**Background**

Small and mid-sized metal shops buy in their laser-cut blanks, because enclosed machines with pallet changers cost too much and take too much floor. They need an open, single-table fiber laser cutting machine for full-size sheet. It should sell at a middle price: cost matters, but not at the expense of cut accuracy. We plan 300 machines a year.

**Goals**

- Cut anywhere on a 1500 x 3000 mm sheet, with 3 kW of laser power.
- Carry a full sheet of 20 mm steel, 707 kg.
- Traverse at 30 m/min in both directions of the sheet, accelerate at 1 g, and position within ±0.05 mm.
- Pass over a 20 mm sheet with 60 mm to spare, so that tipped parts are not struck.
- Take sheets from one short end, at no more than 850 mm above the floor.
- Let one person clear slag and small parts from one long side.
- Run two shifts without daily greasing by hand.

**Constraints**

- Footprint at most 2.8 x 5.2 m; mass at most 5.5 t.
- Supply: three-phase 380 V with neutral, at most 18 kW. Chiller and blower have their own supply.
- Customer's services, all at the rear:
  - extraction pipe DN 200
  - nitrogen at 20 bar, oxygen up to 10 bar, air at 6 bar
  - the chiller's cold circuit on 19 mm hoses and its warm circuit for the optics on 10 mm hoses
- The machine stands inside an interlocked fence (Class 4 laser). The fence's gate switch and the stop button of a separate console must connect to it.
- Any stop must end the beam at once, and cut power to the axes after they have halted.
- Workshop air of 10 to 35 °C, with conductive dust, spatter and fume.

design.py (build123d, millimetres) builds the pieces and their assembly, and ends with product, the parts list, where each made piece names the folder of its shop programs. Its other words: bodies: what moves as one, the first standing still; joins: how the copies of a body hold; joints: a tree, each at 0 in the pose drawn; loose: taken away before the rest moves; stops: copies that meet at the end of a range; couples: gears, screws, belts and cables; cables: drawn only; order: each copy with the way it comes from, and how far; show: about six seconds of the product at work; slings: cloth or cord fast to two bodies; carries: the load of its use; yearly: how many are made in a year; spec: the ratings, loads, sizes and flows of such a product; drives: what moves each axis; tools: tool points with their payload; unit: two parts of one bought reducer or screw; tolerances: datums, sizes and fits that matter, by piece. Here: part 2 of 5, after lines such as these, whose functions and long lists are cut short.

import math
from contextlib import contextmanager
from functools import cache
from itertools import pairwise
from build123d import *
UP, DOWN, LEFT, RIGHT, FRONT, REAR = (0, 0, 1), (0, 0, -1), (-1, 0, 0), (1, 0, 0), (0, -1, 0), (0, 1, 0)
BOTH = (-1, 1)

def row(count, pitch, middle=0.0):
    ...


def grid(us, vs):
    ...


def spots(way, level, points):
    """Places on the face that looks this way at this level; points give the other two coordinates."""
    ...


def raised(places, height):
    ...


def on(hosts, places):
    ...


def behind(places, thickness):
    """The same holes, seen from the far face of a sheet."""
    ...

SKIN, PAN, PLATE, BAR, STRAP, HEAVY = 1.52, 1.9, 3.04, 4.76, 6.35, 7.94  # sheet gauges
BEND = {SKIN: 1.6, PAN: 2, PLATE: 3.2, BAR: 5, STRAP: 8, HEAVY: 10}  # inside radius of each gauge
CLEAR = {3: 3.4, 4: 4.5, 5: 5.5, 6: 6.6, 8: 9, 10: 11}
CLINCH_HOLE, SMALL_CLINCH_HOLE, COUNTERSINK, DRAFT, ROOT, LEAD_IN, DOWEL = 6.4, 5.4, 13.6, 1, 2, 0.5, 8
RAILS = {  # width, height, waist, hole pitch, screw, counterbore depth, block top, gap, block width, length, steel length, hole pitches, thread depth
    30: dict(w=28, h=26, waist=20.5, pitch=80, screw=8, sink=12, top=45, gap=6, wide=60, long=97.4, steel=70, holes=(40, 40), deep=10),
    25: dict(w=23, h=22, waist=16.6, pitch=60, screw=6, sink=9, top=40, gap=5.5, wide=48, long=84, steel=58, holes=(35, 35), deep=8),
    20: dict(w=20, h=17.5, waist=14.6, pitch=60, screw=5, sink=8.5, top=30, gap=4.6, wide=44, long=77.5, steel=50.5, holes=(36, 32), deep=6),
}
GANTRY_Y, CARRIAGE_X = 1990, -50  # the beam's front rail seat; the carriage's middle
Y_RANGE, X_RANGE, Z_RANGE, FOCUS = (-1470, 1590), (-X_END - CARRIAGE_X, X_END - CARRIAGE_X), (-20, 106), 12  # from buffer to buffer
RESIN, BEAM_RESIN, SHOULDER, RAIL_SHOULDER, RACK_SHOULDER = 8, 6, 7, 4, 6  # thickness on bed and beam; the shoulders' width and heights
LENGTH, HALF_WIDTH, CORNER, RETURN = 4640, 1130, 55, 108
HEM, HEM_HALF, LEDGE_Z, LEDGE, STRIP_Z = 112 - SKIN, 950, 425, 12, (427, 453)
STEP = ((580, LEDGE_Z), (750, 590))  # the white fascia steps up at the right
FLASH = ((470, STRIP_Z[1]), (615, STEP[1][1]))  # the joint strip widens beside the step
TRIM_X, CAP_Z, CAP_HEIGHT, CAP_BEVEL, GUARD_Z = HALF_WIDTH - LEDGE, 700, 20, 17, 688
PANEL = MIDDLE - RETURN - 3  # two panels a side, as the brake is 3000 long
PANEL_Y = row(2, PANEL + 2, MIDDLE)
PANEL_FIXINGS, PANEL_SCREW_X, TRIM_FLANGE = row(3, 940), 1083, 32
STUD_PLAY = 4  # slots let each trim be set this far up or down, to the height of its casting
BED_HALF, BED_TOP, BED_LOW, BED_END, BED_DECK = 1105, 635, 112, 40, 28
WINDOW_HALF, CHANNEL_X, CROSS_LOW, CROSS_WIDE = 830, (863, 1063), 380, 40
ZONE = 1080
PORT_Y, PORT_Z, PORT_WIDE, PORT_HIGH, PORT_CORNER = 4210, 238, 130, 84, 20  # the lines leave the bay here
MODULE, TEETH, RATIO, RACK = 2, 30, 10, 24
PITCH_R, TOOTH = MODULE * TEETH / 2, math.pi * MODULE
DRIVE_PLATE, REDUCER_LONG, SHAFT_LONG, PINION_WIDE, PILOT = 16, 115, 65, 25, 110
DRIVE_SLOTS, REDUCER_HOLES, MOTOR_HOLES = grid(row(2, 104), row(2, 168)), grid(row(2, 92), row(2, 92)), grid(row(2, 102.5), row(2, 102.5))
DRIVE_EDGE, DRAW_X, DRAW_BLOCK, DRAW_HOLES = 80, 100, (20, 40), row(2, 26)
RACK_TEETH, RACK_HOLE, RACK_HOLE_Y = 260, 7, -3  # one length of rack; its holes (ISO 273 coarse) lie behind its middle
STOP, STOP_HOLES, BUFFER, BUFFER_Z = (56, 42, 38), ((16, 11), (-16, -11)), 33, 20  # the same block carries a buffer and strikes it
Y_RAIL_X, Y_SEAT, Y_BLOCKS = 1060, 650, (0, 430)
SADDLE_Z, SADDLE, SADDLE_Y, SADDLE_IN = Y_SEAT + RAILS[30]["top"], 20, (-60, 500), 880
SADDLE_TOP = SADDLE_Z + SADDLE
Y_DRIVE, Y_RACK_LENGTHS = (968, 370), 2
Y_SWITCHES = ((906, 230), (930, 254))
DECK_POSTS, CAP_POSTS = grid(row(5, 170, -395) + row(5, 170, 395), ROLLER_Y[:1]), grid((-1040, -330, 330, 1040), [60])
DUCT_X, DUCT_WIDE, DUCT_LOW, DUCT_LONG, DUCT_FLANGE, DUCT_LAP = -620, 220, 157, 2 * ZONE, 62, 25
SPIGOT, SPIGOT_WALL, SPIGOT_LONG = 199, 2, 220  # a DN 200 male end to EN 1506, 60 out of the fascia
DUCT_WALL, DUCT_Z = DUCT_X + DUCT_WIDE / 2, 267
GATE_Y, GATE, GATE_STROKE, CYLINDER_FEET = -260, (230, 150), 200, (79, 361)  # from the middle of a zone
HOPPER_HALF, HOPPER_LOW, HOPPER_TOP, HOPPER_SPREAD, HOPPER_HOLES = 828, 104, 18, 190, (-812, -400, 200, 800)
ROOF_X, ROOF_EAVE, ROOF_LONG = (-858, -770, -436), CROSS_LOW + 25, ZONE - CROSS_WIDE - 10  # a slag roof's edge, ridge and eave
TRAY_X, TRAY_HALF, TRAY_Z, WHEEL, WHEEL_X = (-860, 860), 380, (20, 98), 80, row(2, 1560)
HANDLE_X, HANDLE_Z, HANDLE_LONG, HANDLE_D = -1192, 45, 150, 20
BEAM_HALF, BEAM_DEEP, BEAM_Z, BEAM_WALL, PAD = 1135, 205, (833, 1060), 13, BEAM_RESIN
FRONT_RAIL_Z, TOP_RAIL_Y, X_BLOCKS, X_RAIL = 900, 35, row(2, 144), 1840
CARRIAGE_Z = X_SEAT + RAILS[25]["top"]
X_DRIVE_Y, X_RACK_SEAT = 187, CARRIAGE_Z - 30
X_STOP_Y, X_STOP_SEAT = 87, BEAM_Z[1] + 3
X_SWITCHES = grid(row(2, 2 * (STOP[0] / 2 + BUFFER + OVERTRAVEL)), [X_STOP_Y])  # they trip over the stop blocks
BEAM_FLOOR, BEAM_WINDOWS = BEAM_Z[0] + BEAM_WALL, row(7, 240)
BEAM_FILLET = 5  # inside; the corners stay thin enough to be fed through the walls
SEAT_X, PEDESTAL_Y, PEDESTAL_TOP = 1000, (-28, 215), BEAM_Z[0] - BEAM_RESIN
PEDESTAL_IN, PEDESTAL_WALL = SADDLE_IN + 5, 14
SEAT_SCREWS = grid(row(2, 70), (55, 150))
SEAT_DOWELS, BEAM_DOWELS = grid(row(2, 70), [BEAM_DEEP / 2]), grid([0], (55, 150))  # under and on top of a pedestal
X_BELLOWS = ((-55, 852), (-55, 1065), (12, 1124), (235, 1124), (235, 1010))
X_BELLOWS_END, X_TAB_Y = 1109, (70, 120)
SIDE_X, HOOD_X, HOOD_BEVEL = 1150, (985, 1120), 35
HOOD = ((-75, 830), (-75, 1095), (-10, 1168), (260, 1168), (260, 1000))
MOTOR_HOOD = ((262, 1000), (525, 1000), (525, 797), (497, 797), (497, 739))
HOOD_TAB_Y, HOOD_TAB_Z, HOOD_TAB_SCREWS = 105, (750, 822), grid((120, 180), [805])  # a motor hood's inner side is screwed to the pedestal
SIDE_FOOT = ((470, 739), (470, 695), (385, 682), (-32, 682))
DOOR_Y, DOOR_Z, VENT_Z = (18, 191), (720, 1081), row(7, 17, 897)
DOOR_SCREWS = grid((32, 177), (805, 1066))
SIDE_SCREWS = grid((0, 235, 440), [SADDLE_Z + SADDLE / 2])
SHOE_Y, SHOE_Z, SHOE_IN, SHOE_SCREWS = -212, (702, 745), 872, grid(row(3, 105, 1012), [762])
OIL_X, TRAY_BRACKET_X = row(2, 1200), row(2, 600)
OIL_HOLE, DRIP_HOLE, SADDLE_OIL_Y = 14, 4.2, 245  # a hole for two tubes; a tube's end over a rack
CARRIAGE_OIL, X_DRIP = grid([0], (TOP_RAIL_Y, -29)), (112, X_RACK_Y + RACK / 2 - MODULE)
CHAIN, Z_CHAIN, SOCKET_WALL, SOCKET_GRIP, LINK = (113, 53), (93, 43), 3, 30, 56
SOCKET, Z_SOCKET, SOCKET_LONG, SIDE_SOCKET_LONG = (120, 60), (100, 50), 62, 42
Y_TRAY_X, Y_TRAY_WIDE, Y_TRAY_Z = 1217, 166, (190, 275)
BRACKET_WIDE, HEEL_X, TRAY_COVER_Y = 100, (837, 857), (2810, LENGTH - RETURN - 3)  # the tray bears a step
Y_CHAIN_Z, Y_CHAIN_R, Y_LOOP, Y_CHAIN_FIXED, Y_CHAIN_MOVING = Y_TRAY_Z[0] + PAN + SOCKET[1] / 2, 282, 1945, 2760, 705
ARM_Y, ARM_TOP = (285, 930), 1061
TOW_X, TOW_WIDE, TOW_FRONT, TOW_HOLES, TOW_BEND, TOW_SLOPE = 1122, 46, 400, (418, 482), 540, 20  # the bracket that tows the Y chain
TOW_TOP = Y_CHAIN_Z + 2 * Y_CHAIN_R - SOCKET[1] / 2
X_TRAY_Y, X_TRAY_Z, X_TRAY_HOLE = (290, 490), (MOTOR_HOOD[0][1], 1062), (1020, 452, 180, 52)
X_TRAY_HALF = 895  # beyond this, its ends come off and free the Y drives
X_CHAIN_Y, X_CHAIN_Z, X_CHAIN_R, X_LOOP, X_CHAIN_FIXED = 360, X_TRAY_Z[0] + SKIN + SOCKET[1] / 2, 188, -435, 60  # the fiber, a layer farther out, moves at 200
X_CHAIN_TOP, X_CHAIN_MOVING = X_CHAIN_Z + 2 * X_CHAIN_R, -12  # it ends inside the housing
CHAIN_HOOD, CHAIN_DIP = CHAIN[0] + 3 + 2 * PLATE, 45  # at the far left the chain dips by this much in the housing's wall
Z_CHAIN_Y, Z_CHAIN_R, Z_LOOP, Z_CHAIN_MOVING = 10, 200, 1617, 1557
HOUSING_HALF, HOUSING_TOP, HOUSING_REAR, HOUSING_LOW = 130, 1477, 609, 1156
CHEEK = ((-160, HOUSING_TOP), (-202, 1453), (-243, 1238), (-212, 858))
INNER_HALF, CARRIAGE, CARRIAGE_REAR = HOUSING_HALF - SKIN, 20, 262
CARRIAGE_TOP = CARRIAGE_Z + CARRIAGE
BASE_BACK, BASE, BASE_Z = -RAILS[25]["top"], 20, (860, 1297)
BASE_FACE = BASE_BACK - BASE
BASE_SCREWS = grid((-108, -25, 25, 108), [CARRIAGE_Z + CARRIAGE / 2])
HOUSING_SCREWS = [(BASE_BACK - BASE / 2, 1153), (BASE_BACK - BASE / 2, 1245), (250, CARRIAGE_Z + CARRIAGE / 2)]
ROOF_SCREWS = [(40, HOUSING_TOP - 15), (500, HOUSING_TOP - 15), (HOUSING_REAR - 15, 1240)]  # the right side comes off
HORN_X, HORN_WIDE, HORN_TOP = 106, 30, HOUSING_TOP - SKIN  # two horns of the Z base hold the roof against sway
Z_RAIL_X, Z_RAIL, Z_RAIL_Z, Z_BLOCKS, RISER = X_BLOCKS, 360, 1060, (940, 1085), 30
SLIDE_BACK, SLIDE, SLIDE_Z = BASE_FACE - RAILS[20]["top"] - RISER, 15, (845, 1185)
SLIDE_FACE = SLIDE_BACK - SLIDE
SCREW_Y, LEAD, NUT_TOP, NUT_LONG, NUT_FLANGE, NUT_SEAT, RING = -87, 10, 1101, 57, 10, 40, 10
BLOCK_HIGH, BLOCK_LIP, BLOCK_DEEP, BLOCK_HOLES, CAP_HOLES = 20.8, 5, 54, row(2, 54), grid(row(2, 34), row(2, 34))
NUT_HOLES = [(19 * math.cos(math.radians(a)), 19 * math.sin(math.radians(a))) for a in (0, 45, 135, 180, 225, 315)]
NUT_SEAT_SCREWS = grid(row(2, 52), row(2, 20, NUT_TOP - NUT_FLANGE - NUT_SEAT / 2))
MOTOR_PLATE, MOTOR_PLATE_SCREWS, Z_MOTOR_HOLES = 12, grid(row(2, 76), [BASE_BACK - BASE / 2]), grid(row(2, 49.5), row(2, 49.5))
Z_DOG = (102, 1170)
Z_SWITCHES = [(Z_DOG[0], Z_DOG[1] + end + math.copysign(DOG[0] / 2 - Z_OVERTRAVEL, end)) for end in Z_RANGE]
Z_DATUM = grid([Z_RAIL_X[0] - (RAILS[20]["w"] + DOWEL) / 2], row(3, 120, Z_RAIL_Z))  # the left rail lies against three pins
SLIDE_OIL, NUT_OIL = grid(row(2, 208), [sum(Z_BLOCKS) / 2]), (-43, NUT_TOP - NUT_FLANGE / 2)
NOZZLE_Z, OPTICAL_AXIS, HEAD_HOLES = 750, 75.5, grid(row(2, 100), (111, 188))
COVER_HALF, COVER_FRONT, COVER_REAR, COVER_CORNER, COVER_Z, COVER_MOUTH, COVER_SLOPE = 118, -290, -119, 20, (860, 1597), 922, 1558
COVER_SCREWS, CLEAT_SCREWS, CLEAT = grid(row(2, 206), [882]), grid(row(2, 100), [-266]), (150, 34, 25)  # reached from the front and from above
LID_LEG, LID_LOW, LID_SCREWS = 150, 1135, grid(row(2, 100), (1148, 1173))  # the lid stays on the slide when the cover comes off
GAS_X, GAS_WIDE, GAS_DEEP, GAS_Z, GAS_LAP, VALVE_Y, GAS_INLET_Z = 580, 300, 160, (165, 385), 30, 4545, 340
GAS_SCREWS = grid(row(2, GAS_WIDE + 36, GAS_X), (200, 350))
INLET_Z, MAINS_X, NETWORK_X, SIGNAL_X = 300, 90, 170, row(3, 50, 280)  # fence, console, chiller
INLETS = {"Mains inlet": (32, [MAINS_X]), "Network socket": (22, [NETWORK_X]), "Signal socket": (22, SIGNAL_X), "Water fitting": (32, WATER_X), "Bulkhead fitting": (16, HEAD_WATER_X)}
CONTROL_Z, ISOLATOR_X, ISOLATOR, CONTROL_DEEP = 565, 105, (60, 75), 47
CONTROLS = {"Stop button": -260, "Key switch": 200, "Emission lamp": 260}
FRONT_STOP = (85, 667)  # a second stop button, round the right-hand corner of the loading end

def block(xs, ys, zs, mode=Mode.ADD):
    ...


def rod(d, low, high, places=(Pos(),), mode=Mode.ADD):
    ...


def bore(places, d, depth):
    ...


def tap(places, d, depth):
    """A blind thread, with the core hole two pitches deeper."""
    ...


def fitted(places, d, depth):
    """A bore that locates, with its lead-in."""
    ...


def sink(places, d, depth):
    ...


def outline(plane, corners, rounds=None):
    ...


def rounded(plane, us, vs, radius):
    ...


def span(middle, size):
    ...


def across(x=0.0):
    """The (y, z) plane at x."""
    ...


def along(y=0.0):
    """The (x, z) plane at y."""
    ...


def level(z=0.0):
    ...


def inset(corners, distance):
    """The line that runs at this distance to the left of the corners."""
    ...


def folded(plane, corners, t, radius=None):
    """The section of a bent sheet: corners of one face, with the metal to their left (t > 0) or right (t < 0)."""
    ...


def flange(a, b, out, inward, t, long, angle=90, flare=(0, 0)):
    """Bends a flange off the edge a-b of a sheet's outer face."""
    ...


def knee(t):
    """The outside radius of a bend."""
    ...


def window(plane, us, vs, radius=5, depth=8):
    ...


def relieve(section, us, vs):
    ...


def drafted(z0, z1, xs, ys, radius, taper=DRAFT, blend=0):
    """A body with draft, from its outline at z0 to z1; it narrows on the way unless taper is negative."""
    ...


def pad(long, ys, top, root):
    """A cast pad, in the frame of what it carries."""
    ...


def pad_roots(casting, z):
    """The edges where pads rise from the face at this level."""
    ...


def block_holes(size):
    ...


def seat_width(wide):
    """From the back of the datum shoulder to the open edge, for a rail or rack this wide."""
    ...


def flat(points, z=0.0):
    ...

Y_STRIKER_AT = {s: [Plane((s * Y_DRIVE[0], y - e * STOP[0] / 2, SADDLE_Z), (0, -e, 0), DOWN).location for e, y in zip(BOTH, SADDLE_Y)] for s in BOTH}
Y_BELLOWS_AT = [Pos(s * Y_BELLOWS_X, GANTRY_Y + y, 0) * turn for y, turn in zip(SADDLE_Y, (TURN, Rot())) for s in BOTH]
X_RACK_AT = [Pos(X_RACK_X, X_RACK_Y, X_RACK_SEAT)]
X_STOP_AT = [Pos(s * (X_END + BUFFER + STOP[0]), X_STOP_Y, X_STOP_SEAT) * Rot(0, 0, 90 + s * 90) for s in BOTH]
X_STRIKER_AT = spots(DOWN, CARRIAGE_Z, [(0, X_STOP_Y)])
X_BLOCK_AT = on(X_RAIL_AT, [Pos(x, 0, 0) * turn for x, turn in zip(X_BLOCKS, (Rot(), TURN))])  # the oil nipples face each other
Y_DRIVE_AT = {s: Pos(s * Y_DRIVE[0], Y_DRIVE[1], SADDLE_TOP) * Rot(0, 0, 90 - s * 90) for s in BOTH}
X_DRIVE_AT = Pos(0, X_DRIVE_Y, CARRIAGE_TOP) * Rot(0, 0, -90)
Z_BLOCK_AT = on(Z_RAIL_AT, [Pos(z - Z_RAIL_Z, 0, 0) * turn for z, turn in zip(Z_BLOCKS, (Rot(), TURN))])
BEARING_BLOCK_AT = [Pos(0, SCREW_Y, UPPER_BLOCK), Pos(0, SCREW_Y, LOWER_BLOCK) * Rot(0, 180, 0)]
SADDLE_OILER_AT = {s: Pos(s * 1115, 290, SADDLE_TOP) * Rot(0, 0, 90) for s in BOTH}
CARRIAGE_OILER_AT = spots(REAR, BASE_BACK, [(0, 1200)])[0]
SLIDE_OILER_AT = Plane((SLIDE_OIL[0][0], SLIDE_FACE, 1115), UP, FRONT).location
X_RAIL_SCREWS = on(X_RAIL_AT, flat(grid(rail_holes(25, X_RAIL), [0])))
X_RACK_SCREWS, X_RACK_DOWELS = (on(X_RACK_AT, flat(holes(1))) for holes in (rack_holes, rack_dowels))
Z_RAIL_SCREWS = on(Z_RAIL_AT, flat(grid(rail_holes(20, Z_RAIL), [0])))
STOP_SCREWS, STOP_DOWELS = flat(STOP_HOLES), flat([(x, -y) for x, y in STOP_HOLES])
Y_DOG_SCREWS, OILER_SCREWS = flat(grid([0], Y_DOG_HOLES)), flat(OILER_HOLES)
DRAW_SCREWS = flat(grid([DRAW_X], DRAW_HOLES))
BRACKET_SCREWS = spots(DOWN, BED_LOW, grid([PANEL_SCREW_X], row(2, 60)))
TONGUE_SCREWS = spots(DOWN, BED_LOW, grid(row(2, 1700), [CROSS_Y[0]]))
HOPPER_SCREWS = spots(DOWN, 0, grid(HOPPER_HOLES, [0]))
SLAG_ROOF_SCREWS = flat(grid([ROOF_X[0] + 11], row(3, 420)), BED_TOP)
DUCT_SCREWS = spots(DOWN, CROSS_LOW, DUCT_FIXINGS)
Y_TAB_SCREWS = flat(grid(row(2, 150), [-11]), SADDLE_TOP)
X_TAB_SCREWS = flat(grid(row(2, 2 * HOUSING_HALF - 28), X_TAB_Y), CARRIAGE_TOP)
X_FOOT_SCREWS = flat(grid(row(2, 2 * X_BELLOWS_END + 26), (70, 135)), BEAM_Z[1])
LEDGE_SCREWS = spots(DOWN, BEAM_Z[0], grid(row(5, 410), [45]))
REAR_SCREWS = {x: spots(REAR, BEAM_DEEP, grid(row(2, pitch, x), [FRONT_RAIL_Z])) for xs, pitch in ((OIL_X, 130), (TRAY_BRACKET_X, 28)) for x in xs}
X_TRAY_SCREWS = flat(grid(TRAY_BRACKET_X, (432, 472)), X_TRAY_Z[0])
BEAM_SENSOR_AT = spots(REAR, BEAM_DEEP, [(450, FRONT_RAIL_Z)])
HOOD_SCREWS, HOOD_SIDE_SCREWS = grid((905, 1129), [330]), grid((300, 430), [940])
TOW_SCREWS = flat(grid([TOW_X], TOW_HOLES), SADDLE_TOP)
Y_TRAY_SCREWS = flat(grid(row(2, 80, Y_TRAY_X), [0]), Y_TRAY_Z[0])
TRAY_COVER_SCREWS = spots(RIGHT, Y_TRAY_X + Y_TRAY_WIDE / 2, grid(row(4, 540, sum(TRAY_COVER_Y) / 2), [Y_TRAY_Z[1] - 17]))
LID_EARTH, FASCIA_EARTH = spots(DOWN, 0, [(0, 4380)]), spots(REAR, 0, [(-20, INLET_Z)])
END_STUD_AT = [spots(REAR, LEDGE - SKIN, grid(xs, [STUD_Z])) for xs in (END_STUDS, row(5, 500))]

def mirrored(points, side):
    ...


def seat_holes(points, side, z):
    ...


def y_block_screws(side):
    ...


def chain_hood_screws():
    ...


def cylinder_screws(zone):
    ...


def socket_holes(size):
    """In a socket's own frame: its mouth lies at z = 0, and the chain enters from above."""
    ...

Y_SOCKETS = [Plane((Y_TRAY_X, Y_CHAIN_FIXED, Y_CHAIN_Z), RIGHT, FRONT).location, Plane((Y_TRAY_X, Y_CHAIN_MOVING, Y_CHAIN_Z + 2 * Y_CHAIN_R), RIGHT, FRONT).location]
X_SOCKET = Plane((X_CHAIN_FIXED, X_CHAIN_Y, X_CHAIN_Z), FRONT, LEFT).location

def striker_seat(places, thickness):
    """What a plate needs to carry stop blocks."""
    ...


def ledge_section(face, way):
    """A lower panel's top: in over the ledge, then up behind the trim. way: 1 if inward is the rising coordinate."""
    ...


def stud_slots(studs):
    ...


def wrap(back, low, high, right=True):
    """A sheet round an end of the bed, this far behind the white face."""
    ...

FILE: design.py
def fascia(stepped):
    (x0, z0), (x1, z1) = STEP
    straight, k = HALF_WIDTH - CORNER - 5, knee(SKIN)
    slope = Vector(x1 - x0, 0, z1 - z0).normalized()
    with BuildPart() as panel:
        wrap(0, HEM + k, (z1 if stepped else z0) - k)
        if stepped:
            extrude(outline(along(), [(-1200, z0 - k), (x0, z0 - k), (x1, z1 - k), (-1200, z1 - k)]), amount=200, both=True, mode=Mode.SUBTRACT)
            flange(Vector(x0, 0, z0 - k) + slope * 8, Vector(x1, 0, z1 - k) - slope * 2, (-slope.Z, 0, slope.X), REAR, SKIN, LEDGE - SKIN - k - 0.2)
            flange((x1 + 2, 0, z1 - k), (straight, 0, z1 - k), UP, REAR, SKIN, LEDGE - k - 0.2)
        else:
            bore(spots(FRONT, 0, [(-DUCT_X, DUCT_Z)]), SPIGOT + 6, SKIN)
            for d, xs in INLETS.values():
                bore(spots(FRONT, 0, [(-x, INLET_Z) for x in xs]), d + 0.5, SKIN)
            window(along(), span(-GAS_X, GAS_WIDE + 16), (GAS_Z[0] - 8, GAS_Z[1] - 15), 3)  # leaking gas runs out under the drawer
            bore(spots(FRONT, 0, mirrored(GAS_SCREWS, -1)), CLINCH_HOLE, SKIN)
            bore(behind(FASCIA_EARTH, 0), 5, SKIN)
        extrude(folded(across(-straight), [(0, z0 - 10), *ledge_section(0, 1)], -SKIN), amount=straight + (x0 - 8 if stepped else straight), dir=RIGHT)
        flange((-HEM_HALF, 0, HEM + k), (HEM_HALF, 0, HEM + k), DOWN, REAR, SKIN, 25)
        for y, z in ((0, HEM), (0, z0), (LEDGE + SKIN, z0)):
            relieve(across, span(y, 9), span(z, 9))
        for p in TONGUE_SCREWS:  # tongues reach back under the bed
            block(span(p.position.X, 60), (20, p.position.Y + 14), (HEM, BED_LOW))
        bore(raised(TONGUE_SCREWS, SKIN), CLEAR[6], SKIN)
        bore(raised(END_STUD_AT[not stepped], 3 * SKIN), 5, SKIN)
    return panel.part


def make_front_fascia():
    return fascia(True)


def make_rear_fascia():
    return fascia(False)


def end_trim(rear):
    straight, top = HALF_WIDTH - CORNER - 5, CAP_Z - knee(SKIN)
    with BuildPart() as trim:
        wrap(LEDGE, STRIP_Z[0] + STUD_PLAY, top)
        flange((-straight, LEDGE, top), (straight, LEDGE, top), UP, REAR, SKIN, 60)
        bore(flat(CAP_POSTS, CAP_Z), CLEAR[6], SKIN)
        stud_slots(END_STUD_AT[rear])
        bore(spots(FRONT, LEDGE, [(-x, CONTROL_Z) for x in (ISOLATOR_X, *CONTROLS.values())]) if rear else spots(RIGHT, TRIM_X, [FRONT_STOP]), 22.5, SKIN)
    return trim.part


def make_front_trim():
    return end_trim(False)


def make_rear_trim():
    return end_trim(True)


def make_front_strip():
    (x0, z0), (x1, z1) = STEP
    low, knees = STRIP_Z[0], ((x0 - 2, STRIP_Z[0]), *FLASH)
    with BuildPart() as strip:
        wrap(LEDGE - SKIN, low, z1, right=False)
        extrude(outline(along(), [(-1200, low), knees[0], (x1 - 4, z1), FLASH[1], FLASH[0], (-1200, STRIP_Z[1])], dict.fromkeys(knees, 60)), amount=200, both=True, mode=Mode.INTERSECT)
        bore(raised(END_STUD_AT[0], SKIN), 4, SKIN)
    return strip.part


def make_rear_strip():
    with BuildPart() as strip:
        wrap(LEDGE - SKIN, *STRIP_Z)
        bore(raised(END_STUD_AT[1], SKIN), 4, SKIN)
    return strip.part


def cap_casting():
    def plan(z, back, rear):
        corners = [(back - TRIM_X, LEDGE + back), (TRIM_X - back, LEDGE + back), (TRIM_X - back, rear), (back - TRIM_X, rear)]
        return outline(level(z), corners, dict.fromkeys(corners[:2], CORNER - LEDGE - back))

    with BuildPart() as cap:
        loft([plan(0, 0, RETURN), plan(3, 0.1, RETURN - 0.1), plan(CAP_HEIGHT, CAP_BEVEL, RETURN - 0.7)], ruled=True)
    return cap.part


def make_end_cap():
    with BuildPart() as cap:
        add(cap_casting())
        with Locations(*flat(CAP_POSTS, CAP_HEIGHT)):
            CounterSinkHole(CLEAR[6] / 2, COUNTERSINK / 2, counter_sink_angle=90)
    return cap.part


# ---------------------------------------------------------------- hoppers, duct and trolleys

def hopper(way):
    """Ends a zone from wall to wall, and is notched for the duct with its flanges and air tubes. way: 1 if it falls to the rear."""
    top, foot = Vector(HOPPER_TOP, 0), Vector(HOPPER_SPREAD, HOPPER_LOW - CROSS_LOW)
    down = (foot - top).normalized()
    square = Vector(-down.Y, down.X) * 6
    corners = mirrored([(4 - top.X, 0), (top.X, 0), (foot.X, foot.Y)], way)[::way]
    with BuildPart() as plate:
        extrude(folded(across(), corners, -PAN), amount=HOPPER_HALF, both=True)
        for (x0, x1), z in (((DUCT_WALL - DUCT_WIDE - 3, DUCT_WALL + 17), DUCT_LOW - 3), (span(DUCT_X, DUCT_WIDE + 2 * DUCT_FLANGE + 6), CROSS_LOW - 14)):
            end = top + down * ((z - CROSS_LOW) / down.Y)
            half = [(p.X, p.Y) for p in (end - square, end + square)] + [((end + square).X, 5)]
            extrude(outline(across(x0), half + mirrored(half[::-1], -1)), amount=x1 - x0, dir=RIGHT, mode=Mode.SUBTRACT)
        bore(raised(HOPPER_SCREWS, PAN), CLEAR[6], PAN)
    return plate.part


def make_hopper_slope():
    return hopper(1)


def make_rear_hopper_slope():
    return hopper(-1)


def make_slag_roof():
    """Keeps the spent beam off the duct and sheds slag into the trolley; it is renewed like a slat."""
    (edge, ridge, eave), top = ROOF_X, BED_TOP + PLATE
    with BuildPart() as roof:
        extrude(folded(along(), [(edge, top), (ridge, top), (eave, ROOF_EAVE), (eave, ROOF_EAVE - 30)], -PLATE), amount=ROOF_LONG / 2, both=True)
        bore(raised(SLAG_ROOF_SCREWS, PLATE), CLEAR[6], PLATE)
    return roof.part


def duct_trough(gate):
    half, top = DUCT_WIDE / 2, CROSS_LOW - 2 * SKIN
    with BuildPart() as trough:
        extrude(folded(along(), [(-half, DUCT_LOW + DUCT_LAP), (-half, DUCT_LOW), (half, DUCT_LOW), (half, top), (half + DUCT_FLANGE, top)], SKIN), amount=ZONE / 2, both=True)
        bore(raised(DUCT_SCREWS, 2 * SKIN), CLEAR[6], SKIN)
        if gate:
            window(across(half), span(GATE_Y, GATE[0] - 30), span(DUCT_Z, GATE[1] - 40), 10)
            bore(on([Pos(-DUCT_X, 0, 0)], cylinder_screws(0)), CLINCH_HOLE, SKIN)
    return trough.part


def make_zone_duct():
    return duct_trough(True)


def make_rear_duct():
    return duct_trough(False)


def make_duct_wall():
    """The duct is too deep for the brake to fold in one; its left wall laps inside the trough."""
    half, top = DUCT_WIDE / 2, CROSS_LOW - 2 * SKIN
    with BuildPart() as wall:
        extrude(folded(along(), [(-half - DUCT_FLANGE, top), (SKIN - half, top), (SKIN - half, DUCT_LOW + 5)], SKIN), amount=ZONE / 2, both=True)
        bore(raised(DUCT_SCREWS, 2 * SKIN), CLEAR[6], SKIN)
    return wall.part


def make_duct_lid():
    with BuildPart() as lid:
        block(span(0, DUCT_WIDE + 2 * DUCT_FLANGE), span(0, ZONE), (CROSS_LOW - SKIN, CROSS_LOW))
        bore(raised(DUCT_SCREWS, SKIN), CLEAR[6], SKIN)
    return lid.part


def duct_end(hole):
    with BuildPart() as plate:
        extrude(rounded(along(-ZONE / 2), span(0, DUCT_WIDE), (DUCT_LOW, CROSS_LOW), 3), amount=SKIN, dir=FRONT)
        if hole:
            bore(spots(REAR, -ZONE / 2, [(0, DUCT_Z)]), SPIGOT - 4, SKIN)
    return plate.part


def make_duct_blank():
    return duct_end(False)


def make_duct_outlet():
    return duct_end(True)


def make_exhaust_spigot():
    with BuildPart() as spigot:
        with BuildSketch():
            Circle(SPIGOT / 2)
            Circle(SPIGOT / 2 - SPIGOT_WALL, mode=Mode.SUBTRACT)
        extrude(amount=SPIGOT_LONG)
    return spigot.part


def make_gate_guide():
    with BuildPart() as guide:
        extrude(folded(along(), [(0, 26), (0, 12), (PAN + 0.8, 0), (PAN + 0.8, -14)], SKIN), amount=(GATE[0] + GATE_STROKE) / 2, both=True)
    return guide.part


def make_damper_gate():
    long, high = GATE
    with BuildPart() as gate:
        extrude(rounded(across(0.3), span(0, long), span(0, high), 3), amount=PAN, dir=RIGHT)
        flange((0.3, long / 2, -20), (0.3, long / 2, 20), REAR, RIGHT, PAN, 32)
        bore(spots(REAR, long / 2 + knee(PAN), [(22, 0)]), CLEAR[8], PAN)
    return gate.part


def make_trolley_tray():
    (x0, x1), (low, high), k = TRAY_X, TRAY_Z, knee(PLATE)
    with BuildPart() as tray:
        extrude(folded(across(x0 + k), [(-TRAY_HALF, high), (-TRAY_HALF, low), (TRAY_HALF, low), (TRAY_HALF, high)], PLATE), amount=x1 - x0 - 2 * k, dir=RIGHT)
        for x, out in ((x0 + k, LEFT), (x1 - k, RIGHT)):
            flange((x, k + 1 - TRAY_HALF, low), (x, TRAY_HALF - k - 1, low), out, UP, PLATE, high - low - k)
        for s in BOTH:
            bore(spots((0, s, 0), s * TRAY_HALF, grid(WHEEL_X, [WHEEL / 2])), 8.4, PLATE)
    return tray.part


def make_handle_tongue():
    low = HANDLE_Z - STRAP / 2
    with BuildPart() as tongue:
        extrude(folded(along(), [(HANDLE_X + HANDLE_D / 2, low), (TRAY_X[0], low), (TRAY_X[0], low + 50)], STRAP), amount=HANDLE_LONG / 2 - 8, both=True)
    return tongue.part


def make_handle_bar():
    with BuildPart() as bar:
        Cylinder(HANDLE_D / 2, HANDLE_LONG)
    return bar.part


# ---------------------------------------------------------------- gantry

def beam_section(x, back, low, high, radius):
    """The beam's section this far inside its faces, with draft from the parting at the front rail."""
    lean = math.tan(math.radians(DRAFT))
    front = [(back + lean * abs(z - FRONT_RAIL_Z), z) for z in (low, FRONT_RAIL_Z, high)]
    corners = front + [(BEAM_DEEP - y, z) for y, z in front[::-1]]
    return outline(across(x), corners, {corners[k]: radius for k in (0, 2, 3, 5)})


def beam_core(prints=0.0):
    with BuildPart() as core:
        extrude(beam_section(0, PAD + BEAM_WALL, BEAM_FLOOR, BEAM_Z[1] - BEAM_WALL, BEAM_FILLET), amount=BEAM_HALF + 10 + prints, both=True)
        inside, top = BEAM_Z[1] - BEAM_WALL - 1, BEAM_Z[1] + 1 + prints / 3
        add([drafted(inside, top, span(x, 170), (70, 122), 20, 2 * DRAFT) for x in BEAM_WINDOWS])
        add([drafted(inside, top, span(s * SEAT_X, 110), (38, 167), 12, 2 * DRAFT) for s in BOTH])
    return core.part


def beam_outside():
    (low, top), lean = BEAM_Z, math.tan(math.radians(DRAFT))
    with BuildPart() as beam:
        extrude(beam_section(0, PAD, low, top, 3), amount=BEAM_HALF, both=True)
        ends = [(BEAM_HALF - lean * abs(z - FRONT_RAIL_Z), z) for z in (low - 1, FRONT_RAIL_Z, top + 1)]
        extrude(outline(along(), ends + [(-x, z) for x, z in ends[::-1]]), amount=2 * BEAM_DEEP, both=True, mode=Mode.INTERSECT)
        loft([rounded(along(BEAM_DEEP - depth), span(0, OIL_X[1] * 2 + 170 + 2 * depth), span(FRONT_RAIL_Z, 25 + 2 * depth), 2) for depth in (0, PAD + 3)], ruled=True)  # rear pad
        add(on(X_RACK_AT, [pad(RACK_TEETH * TOOTH + 10, seat_width(RACK), -BEAM_RESIN, top - 1 - X_RACK_SEAT)]))
        add(on(X_STOP_AT, [pad(STOP[0] + 4, span(0, STOP[1] + 4), 0, top - 1 - X_STOP_SEAT)]))
        fillet(pad_roots(beam.part, top), ROOT)
    return beam.part


def make_beam():
    with BuildPart() as beam:
        add(beam_outside())
        add(beam_core(), mode=Mode.SUBTRACT)
        tap(sum(REAR_SCREWS.values(), []) + BEAM_SENSOR_AT, 6, 15)
        tap(raised(X_RACK_SCREWS, -BEAM_RESIN), 6, 18)
        fitted(raised(X_RACK_DOWELS, -BEAM_RESIN), DOWEL, 16)
        bore(raised(X_RAIL_SCREWS, -BEAM_RESIN) + X_FOOT_SCREWS + LEDGE_SCREWS, 6, BEAM_WALL + 2)
        bore(on(X_STOP_AT, STOP_SCREWS), 8, BEAM_WALL + 4)
        fitted(on(X_STOP_AT, STOP_DOWELS), DOWEL, BEAM_WALL + 4)
        for s in BOTH:
            bore(seat_holes(SEAT_SCREWS, s, BEAM_FLOOR), CLEAR[10], BEAM_WALL)
            fitted(seat_holes(BEAM_DOWELS, s, BEAM_FLOOR), DOWEL, BEAM_WALL)
    return beam.part


def make_bellows_ledge():
    low, front = BEAM_Z[0] - SKIN, X_BELLOWS[0][0] - 3
    with BuildPart() as ledge:
        extrude(folded(across(), [(front, X_BELLOWS[0][1] - 2), (front, low), (62, low)], SKIN), amount=HOOD_X[0], both=True)
        for s in BOTH:
            window(level(low), span(s * SEAT_X, 230), (6, 100))
        bore(raised(LEDGE_SCREWS, SKIN), CLEAR[6], SKIN)
    return ledge.part


def drive_seat(at, thickness):
    """What a plate needs to carry a rack drive."""
    bore([at], 80, thickness)
    bore(on([at], flat(DRIVE_SLOTS)), 8, thickness)
    bore(on([at], DRAW_SCREWS), 6, thickness)


def saddle(side):
    edge = side * (SIDE_X - SKIN)
    with BuildPart() as plate:
        block((side * SHOE_IN, edge), SADDLE_Y, (SADDLE_Z, SADDLE_TOP))  # no finger passes between it and the table guard
        sink(y_block_screws(side), 8, SADDLE)
        drive_seat(Y_DRIVE_AT[side], SADDLE)
        bore(seat_holes(SEAT_SCREWS, side, SADDLE_TOP), 10, SADDLE)
        fitted(seat_holes(SEAT_DOWELS, side, SADDLE_TOP), DOWEL, 12)
        bore([Pos(0, -GANTRY_Y, 0) * p for p in on(Y_BELLOWS_AT[side > 0::2], Y_TAB_SCREWS)], 6, SADDLE)
        striker_seat(Y_STRIKER_AT[side], SADDLE)
        bore(on([SADDLE_OILER_AT[side]], OILER_SCREWS), 5, SADDLE)
        bore(flat([(side * Y_RAIL_X, SADDLE_OIL_Y)], SADDLE_TOP), OIL_HOLE, SADDLE)
        bore(flat([(side * (Y_DRIVE[0] + PITCH_R), SADDLE_OIL_Y)], SADDLE_TOP), DRIP_HOLE, SADDLE)
        if side > 0:
            bore(flat(Y_SWITCHES, SADDLE_TOP), 12, SADDLE)
            bore(TOW_SCREWS, 8, SADDLE)
        tap(spots((side, 0, 0), edge, SIDE_SCREWS), 5, 13)
    return plate.part


def make_left_saddle():
    return saddle(-1)


def make_right_saddle():
    return saddle(1)


def pedestal(side):
    edge, top = side * (SIDE_X - SKIN), PEDESTAL_TOP
    with BuildPart() as seat:
        block((side * PEDESTAL_IN, edge), PEDESTAL_Y, (SADDLE_TOP, top))
        for xs, ys in (((PEDESTAL_IN + PEDESTAL_WALL, 946), (0, 201)), ((1054, 1126), (0, 201)), ((960, 1040), (0, 36))):  # lightening
            extrude(rounded(level(top), [side * x for x in xs], ys, 12), amount=top - SADDLE_TOP, dir=DOWN, mode=Mode.SUBTRACT)
        bore(seat_holes(SEAT_SCREWS, side, top), CLEAR[10], top - SADDLE_TOP)
        fitted(seat_holes(BEAM_DOWELS, side, top), DOWEL, 23)
        fitted(behind(seat_holes(SEAT_DOWELS, side, SADDLE_TOP), 0), DOWEL, 14)
        tap(spots((side, 0, 0), edge, DOOR_SCREWS[::2]) + spots(FRONT, PEDESTAL_Y[0], mirrored(SHOE_SCREWS, side)), 5, 13)
        bore(spots((-side, 0, 0), side * PEDESTAL_IN, HOOD_TAB_SCREWS), 5, PEDESTAL_WALL)
    return seat.part


def make_left_pedestal():
    return pedestal(-1)


def make_right_pedestal():
    return pedestal(1)


def make_drive_plate():
    with BuildPart() as plate:
        with BuildSketch():
            add(rounded(level(), (-70, DRIVE_EDGE), span(0, 200), 6))
            with Locations(*DRIVE_SLOTS):
                SlotOverall(CLEAR[8] + 6, CLEAR[8], mode=Mode.SUBTRACT)
        extrude(amount=DRIVE_PLATE)
        fitted(flat([(0, 0)], DRIVE_PLATE), PILOT, DRIVE_PLATE)
        sink(spots(DOWN, 0, REDUCER_HOLES), 8, DRIVE_PLATE)
        tap(spots(RIGHT, DRIVE_EDGE, [(0, DRIVE_PLATE / 2)]), 6, 18)
    return plate.part


def make_draw_block():
    with BuildPart() as part:
        block(span(DRAW_X, DRAW_BLOCK[0]), span(0, DRAW_BLOCK[1]), (0, DRIVE_PLATE))
        bore(raised(DRAW_SCREWS, DRIVE_PLATE), CLEAR[6], DRIVE_PLATE)
        bore(spots(RIGHT, DRAW_X + DRAW_BLOCK[0] / 2, [(0, DRIVE_PLATE / 2)]), CLEAR[6], DRAW_BLOCK[0])
    return part.part


def make_pinion_washer():
    with BuildPart() as washer:
        rod(34, 0, PLATE)
        bore(flat([(0, 0)], PLATE), CLEAR[8], PLATE)
    return washer.part

def make_right_end_plate():
    """The outer wall of a gantry end; three bevels flare from it to the hood."""
    drop = SIDE_X - HOOD_X[1]
    angle, slant = math.atan2(drop, HOOD_BEVEL), math.hypot(drop, HOOD_BEVEL)
    back = knee(SKIN) * math.tan(angle / 2)
    edge = inset(HOOD[:4], -HOOD_BEVEL - back)
    flare = (slant - back) * math.cos(angle) * math.tan(math.radians(20))
    with BuildPart() as plate:
        extrude(outline(across(SIDE_X), [*edge, HOOD[4], *MOTOR_HOOD[1:], *SIDE_FOOT, (SIDE_FOOT[-1][0], HOOD[0][1] - 6), (edge[0][0], HOOD[0][1] - 6)]), amount=SKIN, dir=LEFT)
        for k, (a, b) in enumerate(pairwise([Vector(SIDE_X, *p) for p in edge])):
            way = (b - a).normalized()
            flange(a + way * 0.3, b - way * 0.3, (0, -way.Z, way.Y), LEFT, SKIN, slant - back, math.degrees(angle), (flare * (k > 0), flare * (k < 2)))
        window(across(SIDE_X), (DOOR_Y[0] + 26, DOOR_Y[1] - 26), (HOOD[0][1] + 10, DOOR_Z[1] - 30), 10)
        for z in VENT_Z:
            window(across(SIDE_X), span(485, 40), span(z, 7), 3)
        bore(spots(RIGHT, SIDE_X, SIDE_SCREWS + HOOD_SIDE_SCREWS + DOOR_SCREWS[::2]), CLEAR[5], SKIN)
        bore(spots(RIGHT, SIDE_X, DOOR_SCREWS[1::2]), CLINCH_HOLE, SKIN)
    return plate.part


def make_left_end_plate():
    return mirror(make_right_end_plate(), Plane.YZ)


def hood_slope():
    """The middle of the hood's sloping face."""
    a, b = (Vector(0, *p) for p in HOOD[1:3])
    return Plane((a + b) / 2, x_dir=RIGHT, z_dir=Vector(RIGHT).cross(b - a))


HOOD_WIDE = HOOD_X[1] - HOOD_X[0] - 1.2


def make_end_hood():
    with BuildPart() as hood:
        extrude(folded(across(), list(HOOD), -SKIN), amount=HOOD_WIDE / 2, both=True)
        window(hood_slope(), span(0, 90), span(0, 56))
    return hood.part


def make_hood_window():
    with BuildPart() as pane:
        extrude(rounded(level(), span(0, HOOD_WIDE - 2), span(0, 94), 3), amount=2)
    return pane.part


def make_service_door():
    with BuildPart() as door:
        extrude(rounded(across(), DOOR_Y, DOOR_Z, 8), amount=SKIN / 2, both=True)
        bore(spots(RIGHT, SKIN / 2, DOOR_SCREWS), CLEAR[5], SKIN)
    return door.part


def drive_hood(side):
    """Draws off to the rear; its slot passes the lines that come down from the X tray."""
    k, (front, top), rear = knee(SKIN), MOTOR_HOOD[0], MOTOR_HOOD[1][0]
    inner, outer, (x, y, long, wide) = PEDESTAL_IN - SKIN + k, SIDE_X - SKIN, X_TRAY_HOLE
    with BuildPart() as hood:
        extrude(folded(across(inner), list(MOTOR_HOOD), -SKIN), amount=outer - inner, dir=RIGHT)
        block((outer - k, outer), (front, rear - 58), (top - SKIN, top), Mode.SUBTRACT)
        flange((inner, front, top), (inner, rear - 30, top), LEFT, DOWN, SKIN, top - MOTOR_HOOD[-1][1])
        extrude(rounded(across(PEDESTAL_IN), (HOOD_TAB_Y, front + 10), HOOD_TAB_Z, 5), amount=SKIN, dir=LEFT)
        bore(spots(RIGHT, PEDESTAL_IN, HOOD_TAB_SCREWS), CLEAR[5], SKIN)
        flange((outer - k, front, top), (outer - k, rear - 60, top), RIGHT, DOWN, SKIN, 70)
        window(level(top), span(x, long + 6), (front - 20, y + wide / 2 + 3), 15)
        if side > 0:
            window(along(MOTOR_HOOD[-1][0]), (TOW_X - TOW_WIDE / 2 - 4, SIDE_X + 10), (SADDLE_TOP, TOW_TOP + 4))  # passes over the tow bracket
        bore(flat(HOOD_SCREWS, top) + spots(RIGHT, outer, HOOD_SIDE_SCREWS), CLINCH_HOLE, SKIN)
    return hood.part


def make_right_motor_hood():
    return drive_hood(1)


def make_left_motor_hood():
    return mirror(drive_hood(-1), Plane.YZ)


def make_right_shoe():
    (low, top), rear, k = SHOE_Z, PEDESTAL_Y[0], knee(SKIN)
    with BuildPart() as shoe:
        extrude(folded(along(SHOE_Y), [(SHOE_IN, top - 20), (SHOE_IN, top), (SIDE_X, top), (SIDE_X, low)], -SKIN), amount=rear - k - SHOE_Y - 2, dir=REAR)
        extrude(folded(across(SADDLE_IN + 2), [(rear - 20, top - SKIN), (rear, top - SKIN), (rear, HOOD[0][1] - 2)], SKIN), amount=SIDE_X - SADDLE_IN - 8, dir=RIGHT)
        bore(spots(REAR, rear, SHOE_SCREWS), CLEAR[5], SKIN)
    return shoe.part


def make_left_shoe():
    return mirror(make_right_shoe(), Plane.YZ)


# ---------------------------------------------------------------- chain trays and sockets

def y_tray(port):
    (x0, x1), (low, high) = span(Y_TRAY_X, Y_TRAY_WIDE), Y_TRAY_Z
    with BuildPart() as tray:
        extrude(folded(along(), [(x0, high), (x0, low), (x1, low), (x1, high)], PAN), amount=PANEL / 2, both=True)
        bore(on([Pos(0, y, PAN) for y in PANEL_FIXINGS], Y_TRAY_SCREWS), CLEAR[5], PAN)
        for x in (x0, x1):
            relieve(along, span(x, 12), span(low, 12))
        if port:
            window(across(x0), span(PORT_Y - PANEL_Y[1], PORT_WIDE), (low + 11, high + 20), 5, 3)
            bore(on([Pos(0, -PANEL_Y[1], 0) * Y_SOCKETS[0]], socket_holes(SOCKET)), CLEAR[5], SOCKET[1] + PAN)
            bore(on([Pos(0, -PANEL_Y[1], 0)], TRAY_COVER_SCREWS), CLEAR[5], PAN)
    return tray.part


def make_front_chain_tray():
    return y_tray(False)


def make_rear_chain_tray():
    return y_tray(True)


def make_tray_cover():
    """Guards the fiber and the other lines from the bed's port to the chain."""
    (x0, x1), top, (front, rear) = span(Y_TRAY_X, Y_TRAY_WIDE), Y_TRAY_Z[1] + PLATE, TRAY_COVER_Y
    with BuildPart() as cover:
        extrude(folded(along(front), [(x0, top), (x1 - PAN, top), (x1 - PAN, top - 32)], -PLATE), amount=rear - front, dir=REAR)
        bore(raised(TRAY_COVER_SCREWS, -PAN), CLINCH_HOLE, PLATE)
    return cover.part


def make_tray_bracket():
    """Hangs from the bed's outer wall, and its heel bears up against the inner one."""
    riser = HALF_WIDTH + BEND[HEAVY] + 2
    with BuildPart() as bracket:
        extrude(folded(along(), [(HEEL_X[0] - 2, HEM), (riser, HEM), (riser, Y_TRAY_Z[0]), (Y_TRAY_X + Y_TRAY_WIDE / 2, Y_TRAY_Z[0])], -HEAVY), amount=BRACKET_WIDE / 2, both=True)
        bore(raised(BRACKET_SCREWS, SKIN + HEAVY), CLEAR[8], HEAVY)
        bore(Y_TRAY_SCREWS, 5, HEAVY)
    return bracket.part


def make_bracket_heel():
    with BuildPart() as heel:
        block(HEEL_X, span(0, BRACKET_WIDE - 4), (HEM, BED_LOW))
    return heel.part


def make_tow_bracket():
    """Carries the Y chain's moving socket from the right saddle."""
    (inner, outer), low = span(TOW_X, TOW_WIDE), SADDLE_TOP + HEAVY
    tip, rear = Y_TRAY_X + SOCKET[0] / 2 - 2, Y_CHAIN_MOVING + SIDE_SOCKET_LONG
    crest = TOW_BEND + (TOW_TOP - low) / math.tan(math.radians(TOW_SLOPE))
    plan = [(inner, TOW_FRONT), (outer, TOW_FRONT), (outer, Y_CHAIN_MOVING), (tip, Y_CHAIN_MOVING), (tip, rear), (inner, rear)]
    with BuildPart() as bracket:
        extrude(folded(across(inner), [(TOW_FRONT, low), (TOW_BEND, low), (crest, TOW_TOP), (rear, TOW_TOP)], -HEAVY), amount=tip - inner, dir=RIGHT)
        extrude(outline(level(SADDLE_TOP), plan, dict.fromkeys(plan, 8)), amount=TOW_TOP - SADDLE_TOP, dir=UP, mode=Mode.INTERSECT)
        bore(raised(TOW_SCREWS, HEAVY), CLEAR[8], HEAVY)
        bore(on(Y_SOCKETS[1:], socket_holes(SOCKET)), 5.8, SOCKET[1] + HEAVY)  # ISO 273 coarse
    return bracket.part


def arm_side(x, top):
    """The arm stands on the Y chain's moving socket behind the gantry, and leads the lines forward to the X tray."""
    (front, rear), low = ARM_Y, Y_CHAIN_Z + 2 * Y_CHAIN_R - SOCKET[1] / 2 - 8
    return outline(across(x), [(front, top), (front, 958), (560, 958), (Y_CHAIN_MOVING, low + 80), (Y_CHAIN_MOVING, low), (rear, low), (rear, top)])


def make_chain_arm():
    outer = Y_TRAY_X + SOCKET[0] / 2 + PAN
    with BuildPart() as arm:
        extrude(folded(along(ARM_Y[0]), [(SIDE_X, ARM_TOP), (outer, ARM_TOP), (outer, ARM_TOP - 20)], -PAN), amount=ARM_Y[1] - ARM_Y[0], dir=REAR)
        extrude(arm_side(outer, ARM_TOP - 20), amount=PAN, dir=LEFT)
    return arm.part


def make_chain_arm_wall():
    with BuildPart() as wall:
        extrude(arm_side(SIDE_X, ARM_TOP - PAN), amount=PAN, dir=RIGHT)
        window(across(SIDE_X), (X_TRAY_Y[0] + 6, X_TRAY_Y[1]), (X_TRAY_Z[0], ARM_TOP - 8), 8)
        window(across(SIDE_X), span(Y_CHAIN_MOVING, 2 * SIDE_SOCKET_LONG + 10), (SADDLE_TOP, TOW_TOP + 2), 3)  # passes the tow bracket
    return wall.part


def make_x_chain_tray():
    (front, rear), (low, high) = X_TRAY_Y, X_TRAY_Z
    with BuildPart() as tray:
        extrude(folded(across(), [(front, high), (front, low), (rear, low), (rear, high)], SKIN), amount=X_TRAY_HALF, both=True)
        bore(raised(X_TRAY_SCREWS, SKIN), CLEAR[5], SKIN)
        bore(on([X_SOCKET], socket_holes(SOCKET)), CLEAR[5], SOCKET[1] + SKIN)
        for wall in X_TRAY_Y:
            relieve(across, span(wall, 10), span(low, 10))
    return tray.part


def tray_end(side):
    """The right one has no front wall, and draws out to the rear from under the lines."""
    (front, rear), (low, high), (x, y, long, wide) = X_TRAY_Y, X_TRAY_Z, X_TRAY_HOLE
    corners = [(front, high)] * (side < 0) + [(front, low), (rear, low), (rear, high)]
    with BuildPart() as end:
        extrude(folded(across(side * (X_TRAY_HALF + 1)), corners, SKIN), amount=SIDE_X - X_TRAY_HALF - 3, dir=(side, 0, 0))
        bore(flat(mirrored(HOOD_SCREWS, side), low + SKIN), CLEAR[5], SKIN)
        window(level(low), span(side * x, long), span(y, wide), 15, 3)
    return end.part


def make_left_tray_end():
    return tray_end(-1)


def make_right_tray_end():
    return tray_end(1)


def make_x_tray_bracket():
    with BuildPart() as bracket:
        extrude(folded(across(), [(BEAM_DEEP, FRONT_RAIL_Z - 14), (BEAM_DEEP, X_TRAY_Z[0]), (X_TRAY_Y[1], X_TRAY_Z[0])], -STRAP), amount=25, both=True)
        centre = Pos(-TRAY_BRACKET_X[0], 0, 0)
        bore(raised(on([centre], REAR_SCREWS[TRAY_BRACKET_X[0]]), STRAP), CLEAR[6], STRAP)
        bore(on([centre], X_TRAY_SCREWS[:2]), 5, STRAP)
    return bracket.part


def chain_socket(size, long):
    with BuildPart() as socket:
        with BuildSketch():
            RectangleRounded(*size, 2 * SOCKET_WALL)
            RectangleRounded(size[0] - 2 * SOCKET_WALL, size[1] - 2 * SOCKET_WALL, SOCKET_WALL, mode=Mode.SUBTRACT)
        extrude(amount=-long)
        bore(socket_holes(size), CLEAR[5], size[1])
    return socket.part


def make_chain_socket():
    return chain_socket(SOCKET, SIDE_SOCKET_LONG)


def make_z_chain_socket():
    return chain_socket(Z_SOCKET, SOCKET_LONG)


def make_chain_hood():
    """Open below, so that the X chain's loop can roll up to its end."""
    (front, rear), top = span(X_CHAIN_Y, CHAIN_HOOD), chain_hood_screws()[0].position.Z
    section = folded(across(-HOUSING_HALF - SIDE_SOCKET_LONG), [(front, top - SOCKET[1]), (front, top), (rear, top), (rear, top - SOCKET[1])], -PLATE)
    with BuildPart() as hood:
        extrude(section, amount=HOUSING_HALF + SIDE_SOCKET_LONG + X_CHAIN_MOVING + SOCKET_GRIP, dir=RIGHT)
        bore(chain_hood_screws(), CLINCH_HOLE, PLATE)
    return hood.part


# ---------------------------------------------------------------- carriage and Z unit

X_BLOCK_SCREWS = on(X_BLOCK_AT, flat(block_holes(25), RAILS[25]["top"] + CARRIAGE))
Z_BLOCK_SCREWS = on(Z_BLOCK_AT, flat(block_holes(20), RAILS[20]["top"] + RISER + SLIDE))
BEARING_BLOCK_SCREWS = spots(FRONT, BASE_FACE - SCREW_Y - BLOCK_DEEP, grid(BLOCK_HOLES, [BLOCK_HIGH / 2]))
BEARING_BLOCK_DOWEL, BLOCK_DOWEL_DEEP = spots(FRONT, BASE_FACE - SCREW_Y, [(0, BLOCK_HIGH / 2)]), 7
HORN_SCREWS = flat(grid(row(2, 2 * HORN_X), [BASE_BACK - BASE / 2]), HORN_TOP)
Z_BASE_DOWELS = spots(FRONT, BASE_FACE, Z_DATUM) + on(BEARING_BLOCK_AT, BEARING_BLOCK_DOWEL)


def make_carriage_plate():
    with BuildPart() as plate:
        block((-INNER_HALF, INNER_HALF), (BASE_BACK, CARRIAGE_REAR), (CARRIAGE_Z, CARRIAGE_TOP))
        sink(X_BLOCK_SCREWS[:8], 6, CARRIAGE)
        drive_seat(X_DRIVE_AT, CARRIAGE)
        bore(flat(X_SWITCHES, CARRIAGE_TOP), 12, CARRIAGE)
        bore(X_TAB_SCREWS, 6, CARRIAGE)
        striker_seat(X_STRIKER_AT, CARRIAGE)
        bore(flat(CARRIAGE_OIL, CARRIAGE_TOP), OIL_HOLE, CARRIAGE)
        bore(flat([X_DRIP], CARRIAGE_TOP), DRIP_HOLE, CARRIAGE)
        tap(spots(FRONT, BASE_BACK, BASE_SCREWS), 8, 22)
        for s in BOTH:
            tap(spots((s, 0, 0), s * INNER_HALF, HOUSING_SCREWS[2:]), 5, 13)
    return plate.part


def make_z_base():
    (low, top), (inner, outer) = BASE_Z, span(HORN_X, HORN_WIDE)
    half = [(INNER_HALF, low), (INNER_HALF, top), (outer, HORN_TOP), (inner, HORN_TOP), (inner, top)]
    with BuildPart() as base:
        extrude(outline(along(BASE_BACK), half + mirrored(half[::-1], -1), {(s * inner, top): 12 for s in BOTH}), amount=BASE, dir=FRONT)
        tap(HORN_SCREWS, 5, 13)
        sink(X_BLOCK_SCREWS[8:], 6, BASE)
        sink(spots(FRONT, BASE_FACE, BASE_SCREWS), 8, BASE)
        bore(Z_RAIL_SCREWS + on([CARRIAGE_OILER_AT], OILER_SCREWS), 5, BASE)
        fitted(Z_BASE_DOWELS, DOWEL, BASE)
        bore(raised(on(BEARING_BLOCK_AT, BEARING_BLOCK_SCREWS), -BLOCK_DEEP), 6, BASE)
        bore(spots(FRONT, BASE_FACE, Z_SWITCHES), 12, BASE)
        tap(flat(MOTOR_PLATE_SCREWS, BASE_Z[1]), 6, 17)
        for s in BOTH:
            tap(spots((s, 0, 0), s * INNER_HALF, HOUSING_SCREWS[:2]), 5, 13)
    return base.part


def make_bearing_block():
    rear = BASE_FACE - SCREW_Y
    with BuildPart() as part:
        block((-36, 36), (rear - BLOCK_DEEP, rear), (0, BLOCK_HIGH))
        bore(flat([(0, 0)], BLOCK_HIGH), 22, BLOCK_HIGH)
        fitted(flat([(0, 0)], BLOCK_HIGH), 28, BLOCK_HIGH - BLOCK_LIP)
        tap(flat(CAP_HOLES, BLOCK_HIGH), 4, 11)
        sink(BEARING_BLOCK_SCREWS, 6, BLOCK_DEEP)
        fitted(behind(BEARING_BLOCK_DOWEL, 0), DOWEL, BLOCK_DOWEL_DEEP + 1)
    return part.part


def make_bearing_cap():
    with BuildPart() as cap:
        extrude(rounded(level(), span(0, 46), span(0, 46), 5), amount=PLATE)
        bore(flat([(0, 0)], PLATE), 22, PLATE)
        bore(flat(CAP_HOLES, PLATE), CLEAR[4], PLATE)
    return cap.part


def make_z_motor_plate():
    with BuildPart() as plate:
        extrude(rounded(level(), (-47, 47), (SLIDE_BACK + 2, BASE_BACK), 4), amount=MOTOR_PLATE)
        fitted(flat([(0, SCREW_Y)], MOTOR_PLATE), 50, MOTOR_PLATE)
        bore(on([Pos(0, SCREW_Y)], flat(Z_MOTOR_HOLES, MOTOR_PLATE)), 5, MOTOR_PLATE)
        bore(flat(MOTOR_PLATE_SCREWS, MOTOR_PLATE), CLEAR[6], MOTOR_PLATE)
    return plate.part


def make_nut_seat():
    top = NUT_TOP - NUT_FLANGE
    with BuildPart() as seat:
        block((-35, 35), (SLIDE_BACK, BASE_FACE - 4), (top - NUT_SEAT, top))
        fitted(flat([(0, SCREW_Y)], top), 28.5, NUT_SEAT)  # the nut finds the screw's line before it is tightened
        tap(on([Pos(0, SCREW_Y)], flat(NUT_HOLES, top)), 5, 13)
        tap(spots(FRONT, SLIDE_BACK, NUT_SEAT_SCREWS), 6, 14)
    return seat.part


def make_slide_riser():
    with BuildPart() as riser:
        block(span(0, Z_BLOCKS[1] - Z_BLOCKS[0] + 56), span(0, RAILS[20]["wide"]), (0, RISER))
        bore(on([Pos(x, 0, 0) for x in row(2, Z_BLOCKS[1] - Z_BLOCKS[0])], flat(block_holes(20), RISER)), CLEAR[5], RISER)
    return riser.part


def make_z_slide():
    half = COVER_HALF - SKIN
    with BuildPart() as slide:
        block((-half, half), (SLIDE_FACE, SLIDE_BACK), SLIDE_Z)
        sink(Z_BLOCK_SCREWS, 5, SLIDE)
        sink(spots(FRONT, SLIDE_FACE, NUT_SEAT_SCREWS), 6, SLIDE)
        bore(spots(FRONT, SLIDE_FACE, [Z_DOG] + LID_SCREWS + [(x, NOZZLE_Z + z) for x, z in HEAD_HOLES]), 6, SLIDE)
        bore(spots(FRONT, SLIDE_FACE, COVER_SCREWS) + on([SLIDE_OILER_AT], OILER_SCREWS), 5, SLIDE)
        bore(spots(FRONT, SLIDE_FACE, SLIDE_OIL), OIL_HOLE, SLIDE)
        bore(spots(FRONT, SLIDE_FACE, [NUT_OIL]), OIL_HOLE / 2, SLIDE)
    return slide.part


def make_z_cover():
    (low, top), bend = COVER_Z, COVER_FRONT + COVER_CORNER + 2
    with BuildPart() as cover:
        corners = [(-COVER_HALF, COVER_REAR), (-COVER_HALF, COVER_FRONT), (COVER_HALF, COVER_FRONT), (COVER_HALF, COVER_REAR)]
        extrude(folded(level(low), corners, SKIN, COVER_CORNER - SKIN), amount=top - low, dir=UP)
        side = [(COVER_FRONT - 1, COVER_MOUTH), (bend, COVER_MOUTH), (bend + 28, low), (COVER_REAR, low), (COVER_REAR, COVER_SLOPE), (bend + 28, top), (COVER_FRONT - 1, top)]
        extrude(outline(across(), side), amount=COVER_HALF + 1, both=True, mode=Mode.INTERSECT)
        for s, (_, z) in zip(BOTH, COVER_SCREWS):  # tabs lie on the slide's face, below the mouth
            x, y = s * COVER_HALF, SLIDE_FACE - knee(SKIN)
            block(span(x, 4 * SKIN), (y, COVER_REAR), (low, z + 20), Mode.SUBTRACT)
            flange((x, y, low), (x, y, z + 18), REAR, (-s, 0, 0), SKIN, 22)
        bore(spots(REAR, SLIDE_FACE, COVER_SCREWS), CLEAR[5], SKIN)
    return cover.part


def make_z_cover_cleat():
    """Welded inside the cover; it lies on the lid."""
    (wide, deep, high), front, low = CLEAT, COVER_FRONT + SKIN, Z_CHAIN_MOVING - SOCKET_LONG
    with BuildPart() as cleat:
        extrude(folded(across(), [(front, low + high), (front, low), (front + deep, low)], PAN), amount=wide / 2, both=True)
        bore(flat(CLEAT_SCREWS, low + PAN), CLEAR[5], PAN)
    return cleat.part


def make_z_cover_lid():
    """Stands on the slide and carries the Z chain's end."""
    top, front, half = Z_CHAIN_MOVING - SOCKET_LONG, COVER_FRONT + SKIN + 1, COVER_HALF - SKIN - 1
    leg = [(LID_LEG / 2, LID_LOW), (LID_LEG / 2, SLIDE_Z[1]), (half, HOUSING_TOP - Z_RANGE[1] - 4), (half, top)]
    with BuildPart() as lid:
        extrude(folded(across(), [(front, top), (SLIDE_FACE, top), (SLIDE_FACE, LID_LOW)], -BAR), amount=half, both=True)
        extrude(rounded(level(), (-half, half), (front, 0), COVER_CORNER - SKIN), amount=2 * top, mode=Mode.INTERSECT)
        extrude(outline(along(), leg + mirrored(leg[::-1], -1)), amount=-front, dir=FRONT, mode=Mode.INTERSECT)
        window(level(top), span(0, Z_CHAIN[0]), span(Z_CHAIN_Y - Z_CHAIN_R, Z_CHAIN[1]), 3)
        bore(spots(REAR, SLIDE_FACE, LID_SCREWS), CLEAR[6], BAR)
        bore(flat(CLEAT_SCREWS, top), CLINCH_HOLE, BAR)
    return lid.part


def housing_side(port):
    gap, (tab0, tab1) = CARRIAGE_Z - 2, span(sum(X_TAB_Y) / 2, 86)
    corners = [(HOUSING_REAR, HOUSING_LOW), (HOUSING_REAR, HOUSING_TOP), *CHEEK, (BASE_BACK + 4, CHEEK[-1][1]), (BASE_BACK + 4, gap),
               (tab0, gap), (tab0, CARRIAGE_TOP + 4), (tab1, CARRIAGE_TOP + 4), (tab1, gap), (CARRIAGE_REAR, gap), (CARRIAGE_REAR, HOUSING_LOW)]
    with BuildPart() as side:
        extrude(outline(across(), corners, {CHEEK[0]: 40, CHEEK[1]: 30, CHEEK[2]: 600, CHEEK[3]: 12}), amount=SKIN / 2, both=True)
        bore(spots(RIGHT, SKIN / 2, HOUSING_SCREWS), CLEAR[5], SKIN)
        if port:
            window(across(), span(X_CHAIN_Y, CHAIN_HOOD), (X_CHAIN_TOP - CHAIN[1] / 2 - CHAIN_DIP, chain_hood_screws()[0].position.Z), knee(PLATE))
        else:
            bore(spots(RIGHT, SKIN / 2, ROOF_SCREWS), CLEAR[5], SKIN)
            for z in row(7, 17, 1300):  # vents beside the motor
                window(across(), span(X_DRIVE_Y, 120), span(z, 7), 3)
    return side.part


def make_left_housing_side():
    return housing_side(True)


def make_right_housing_side():
    return housing_side(False)
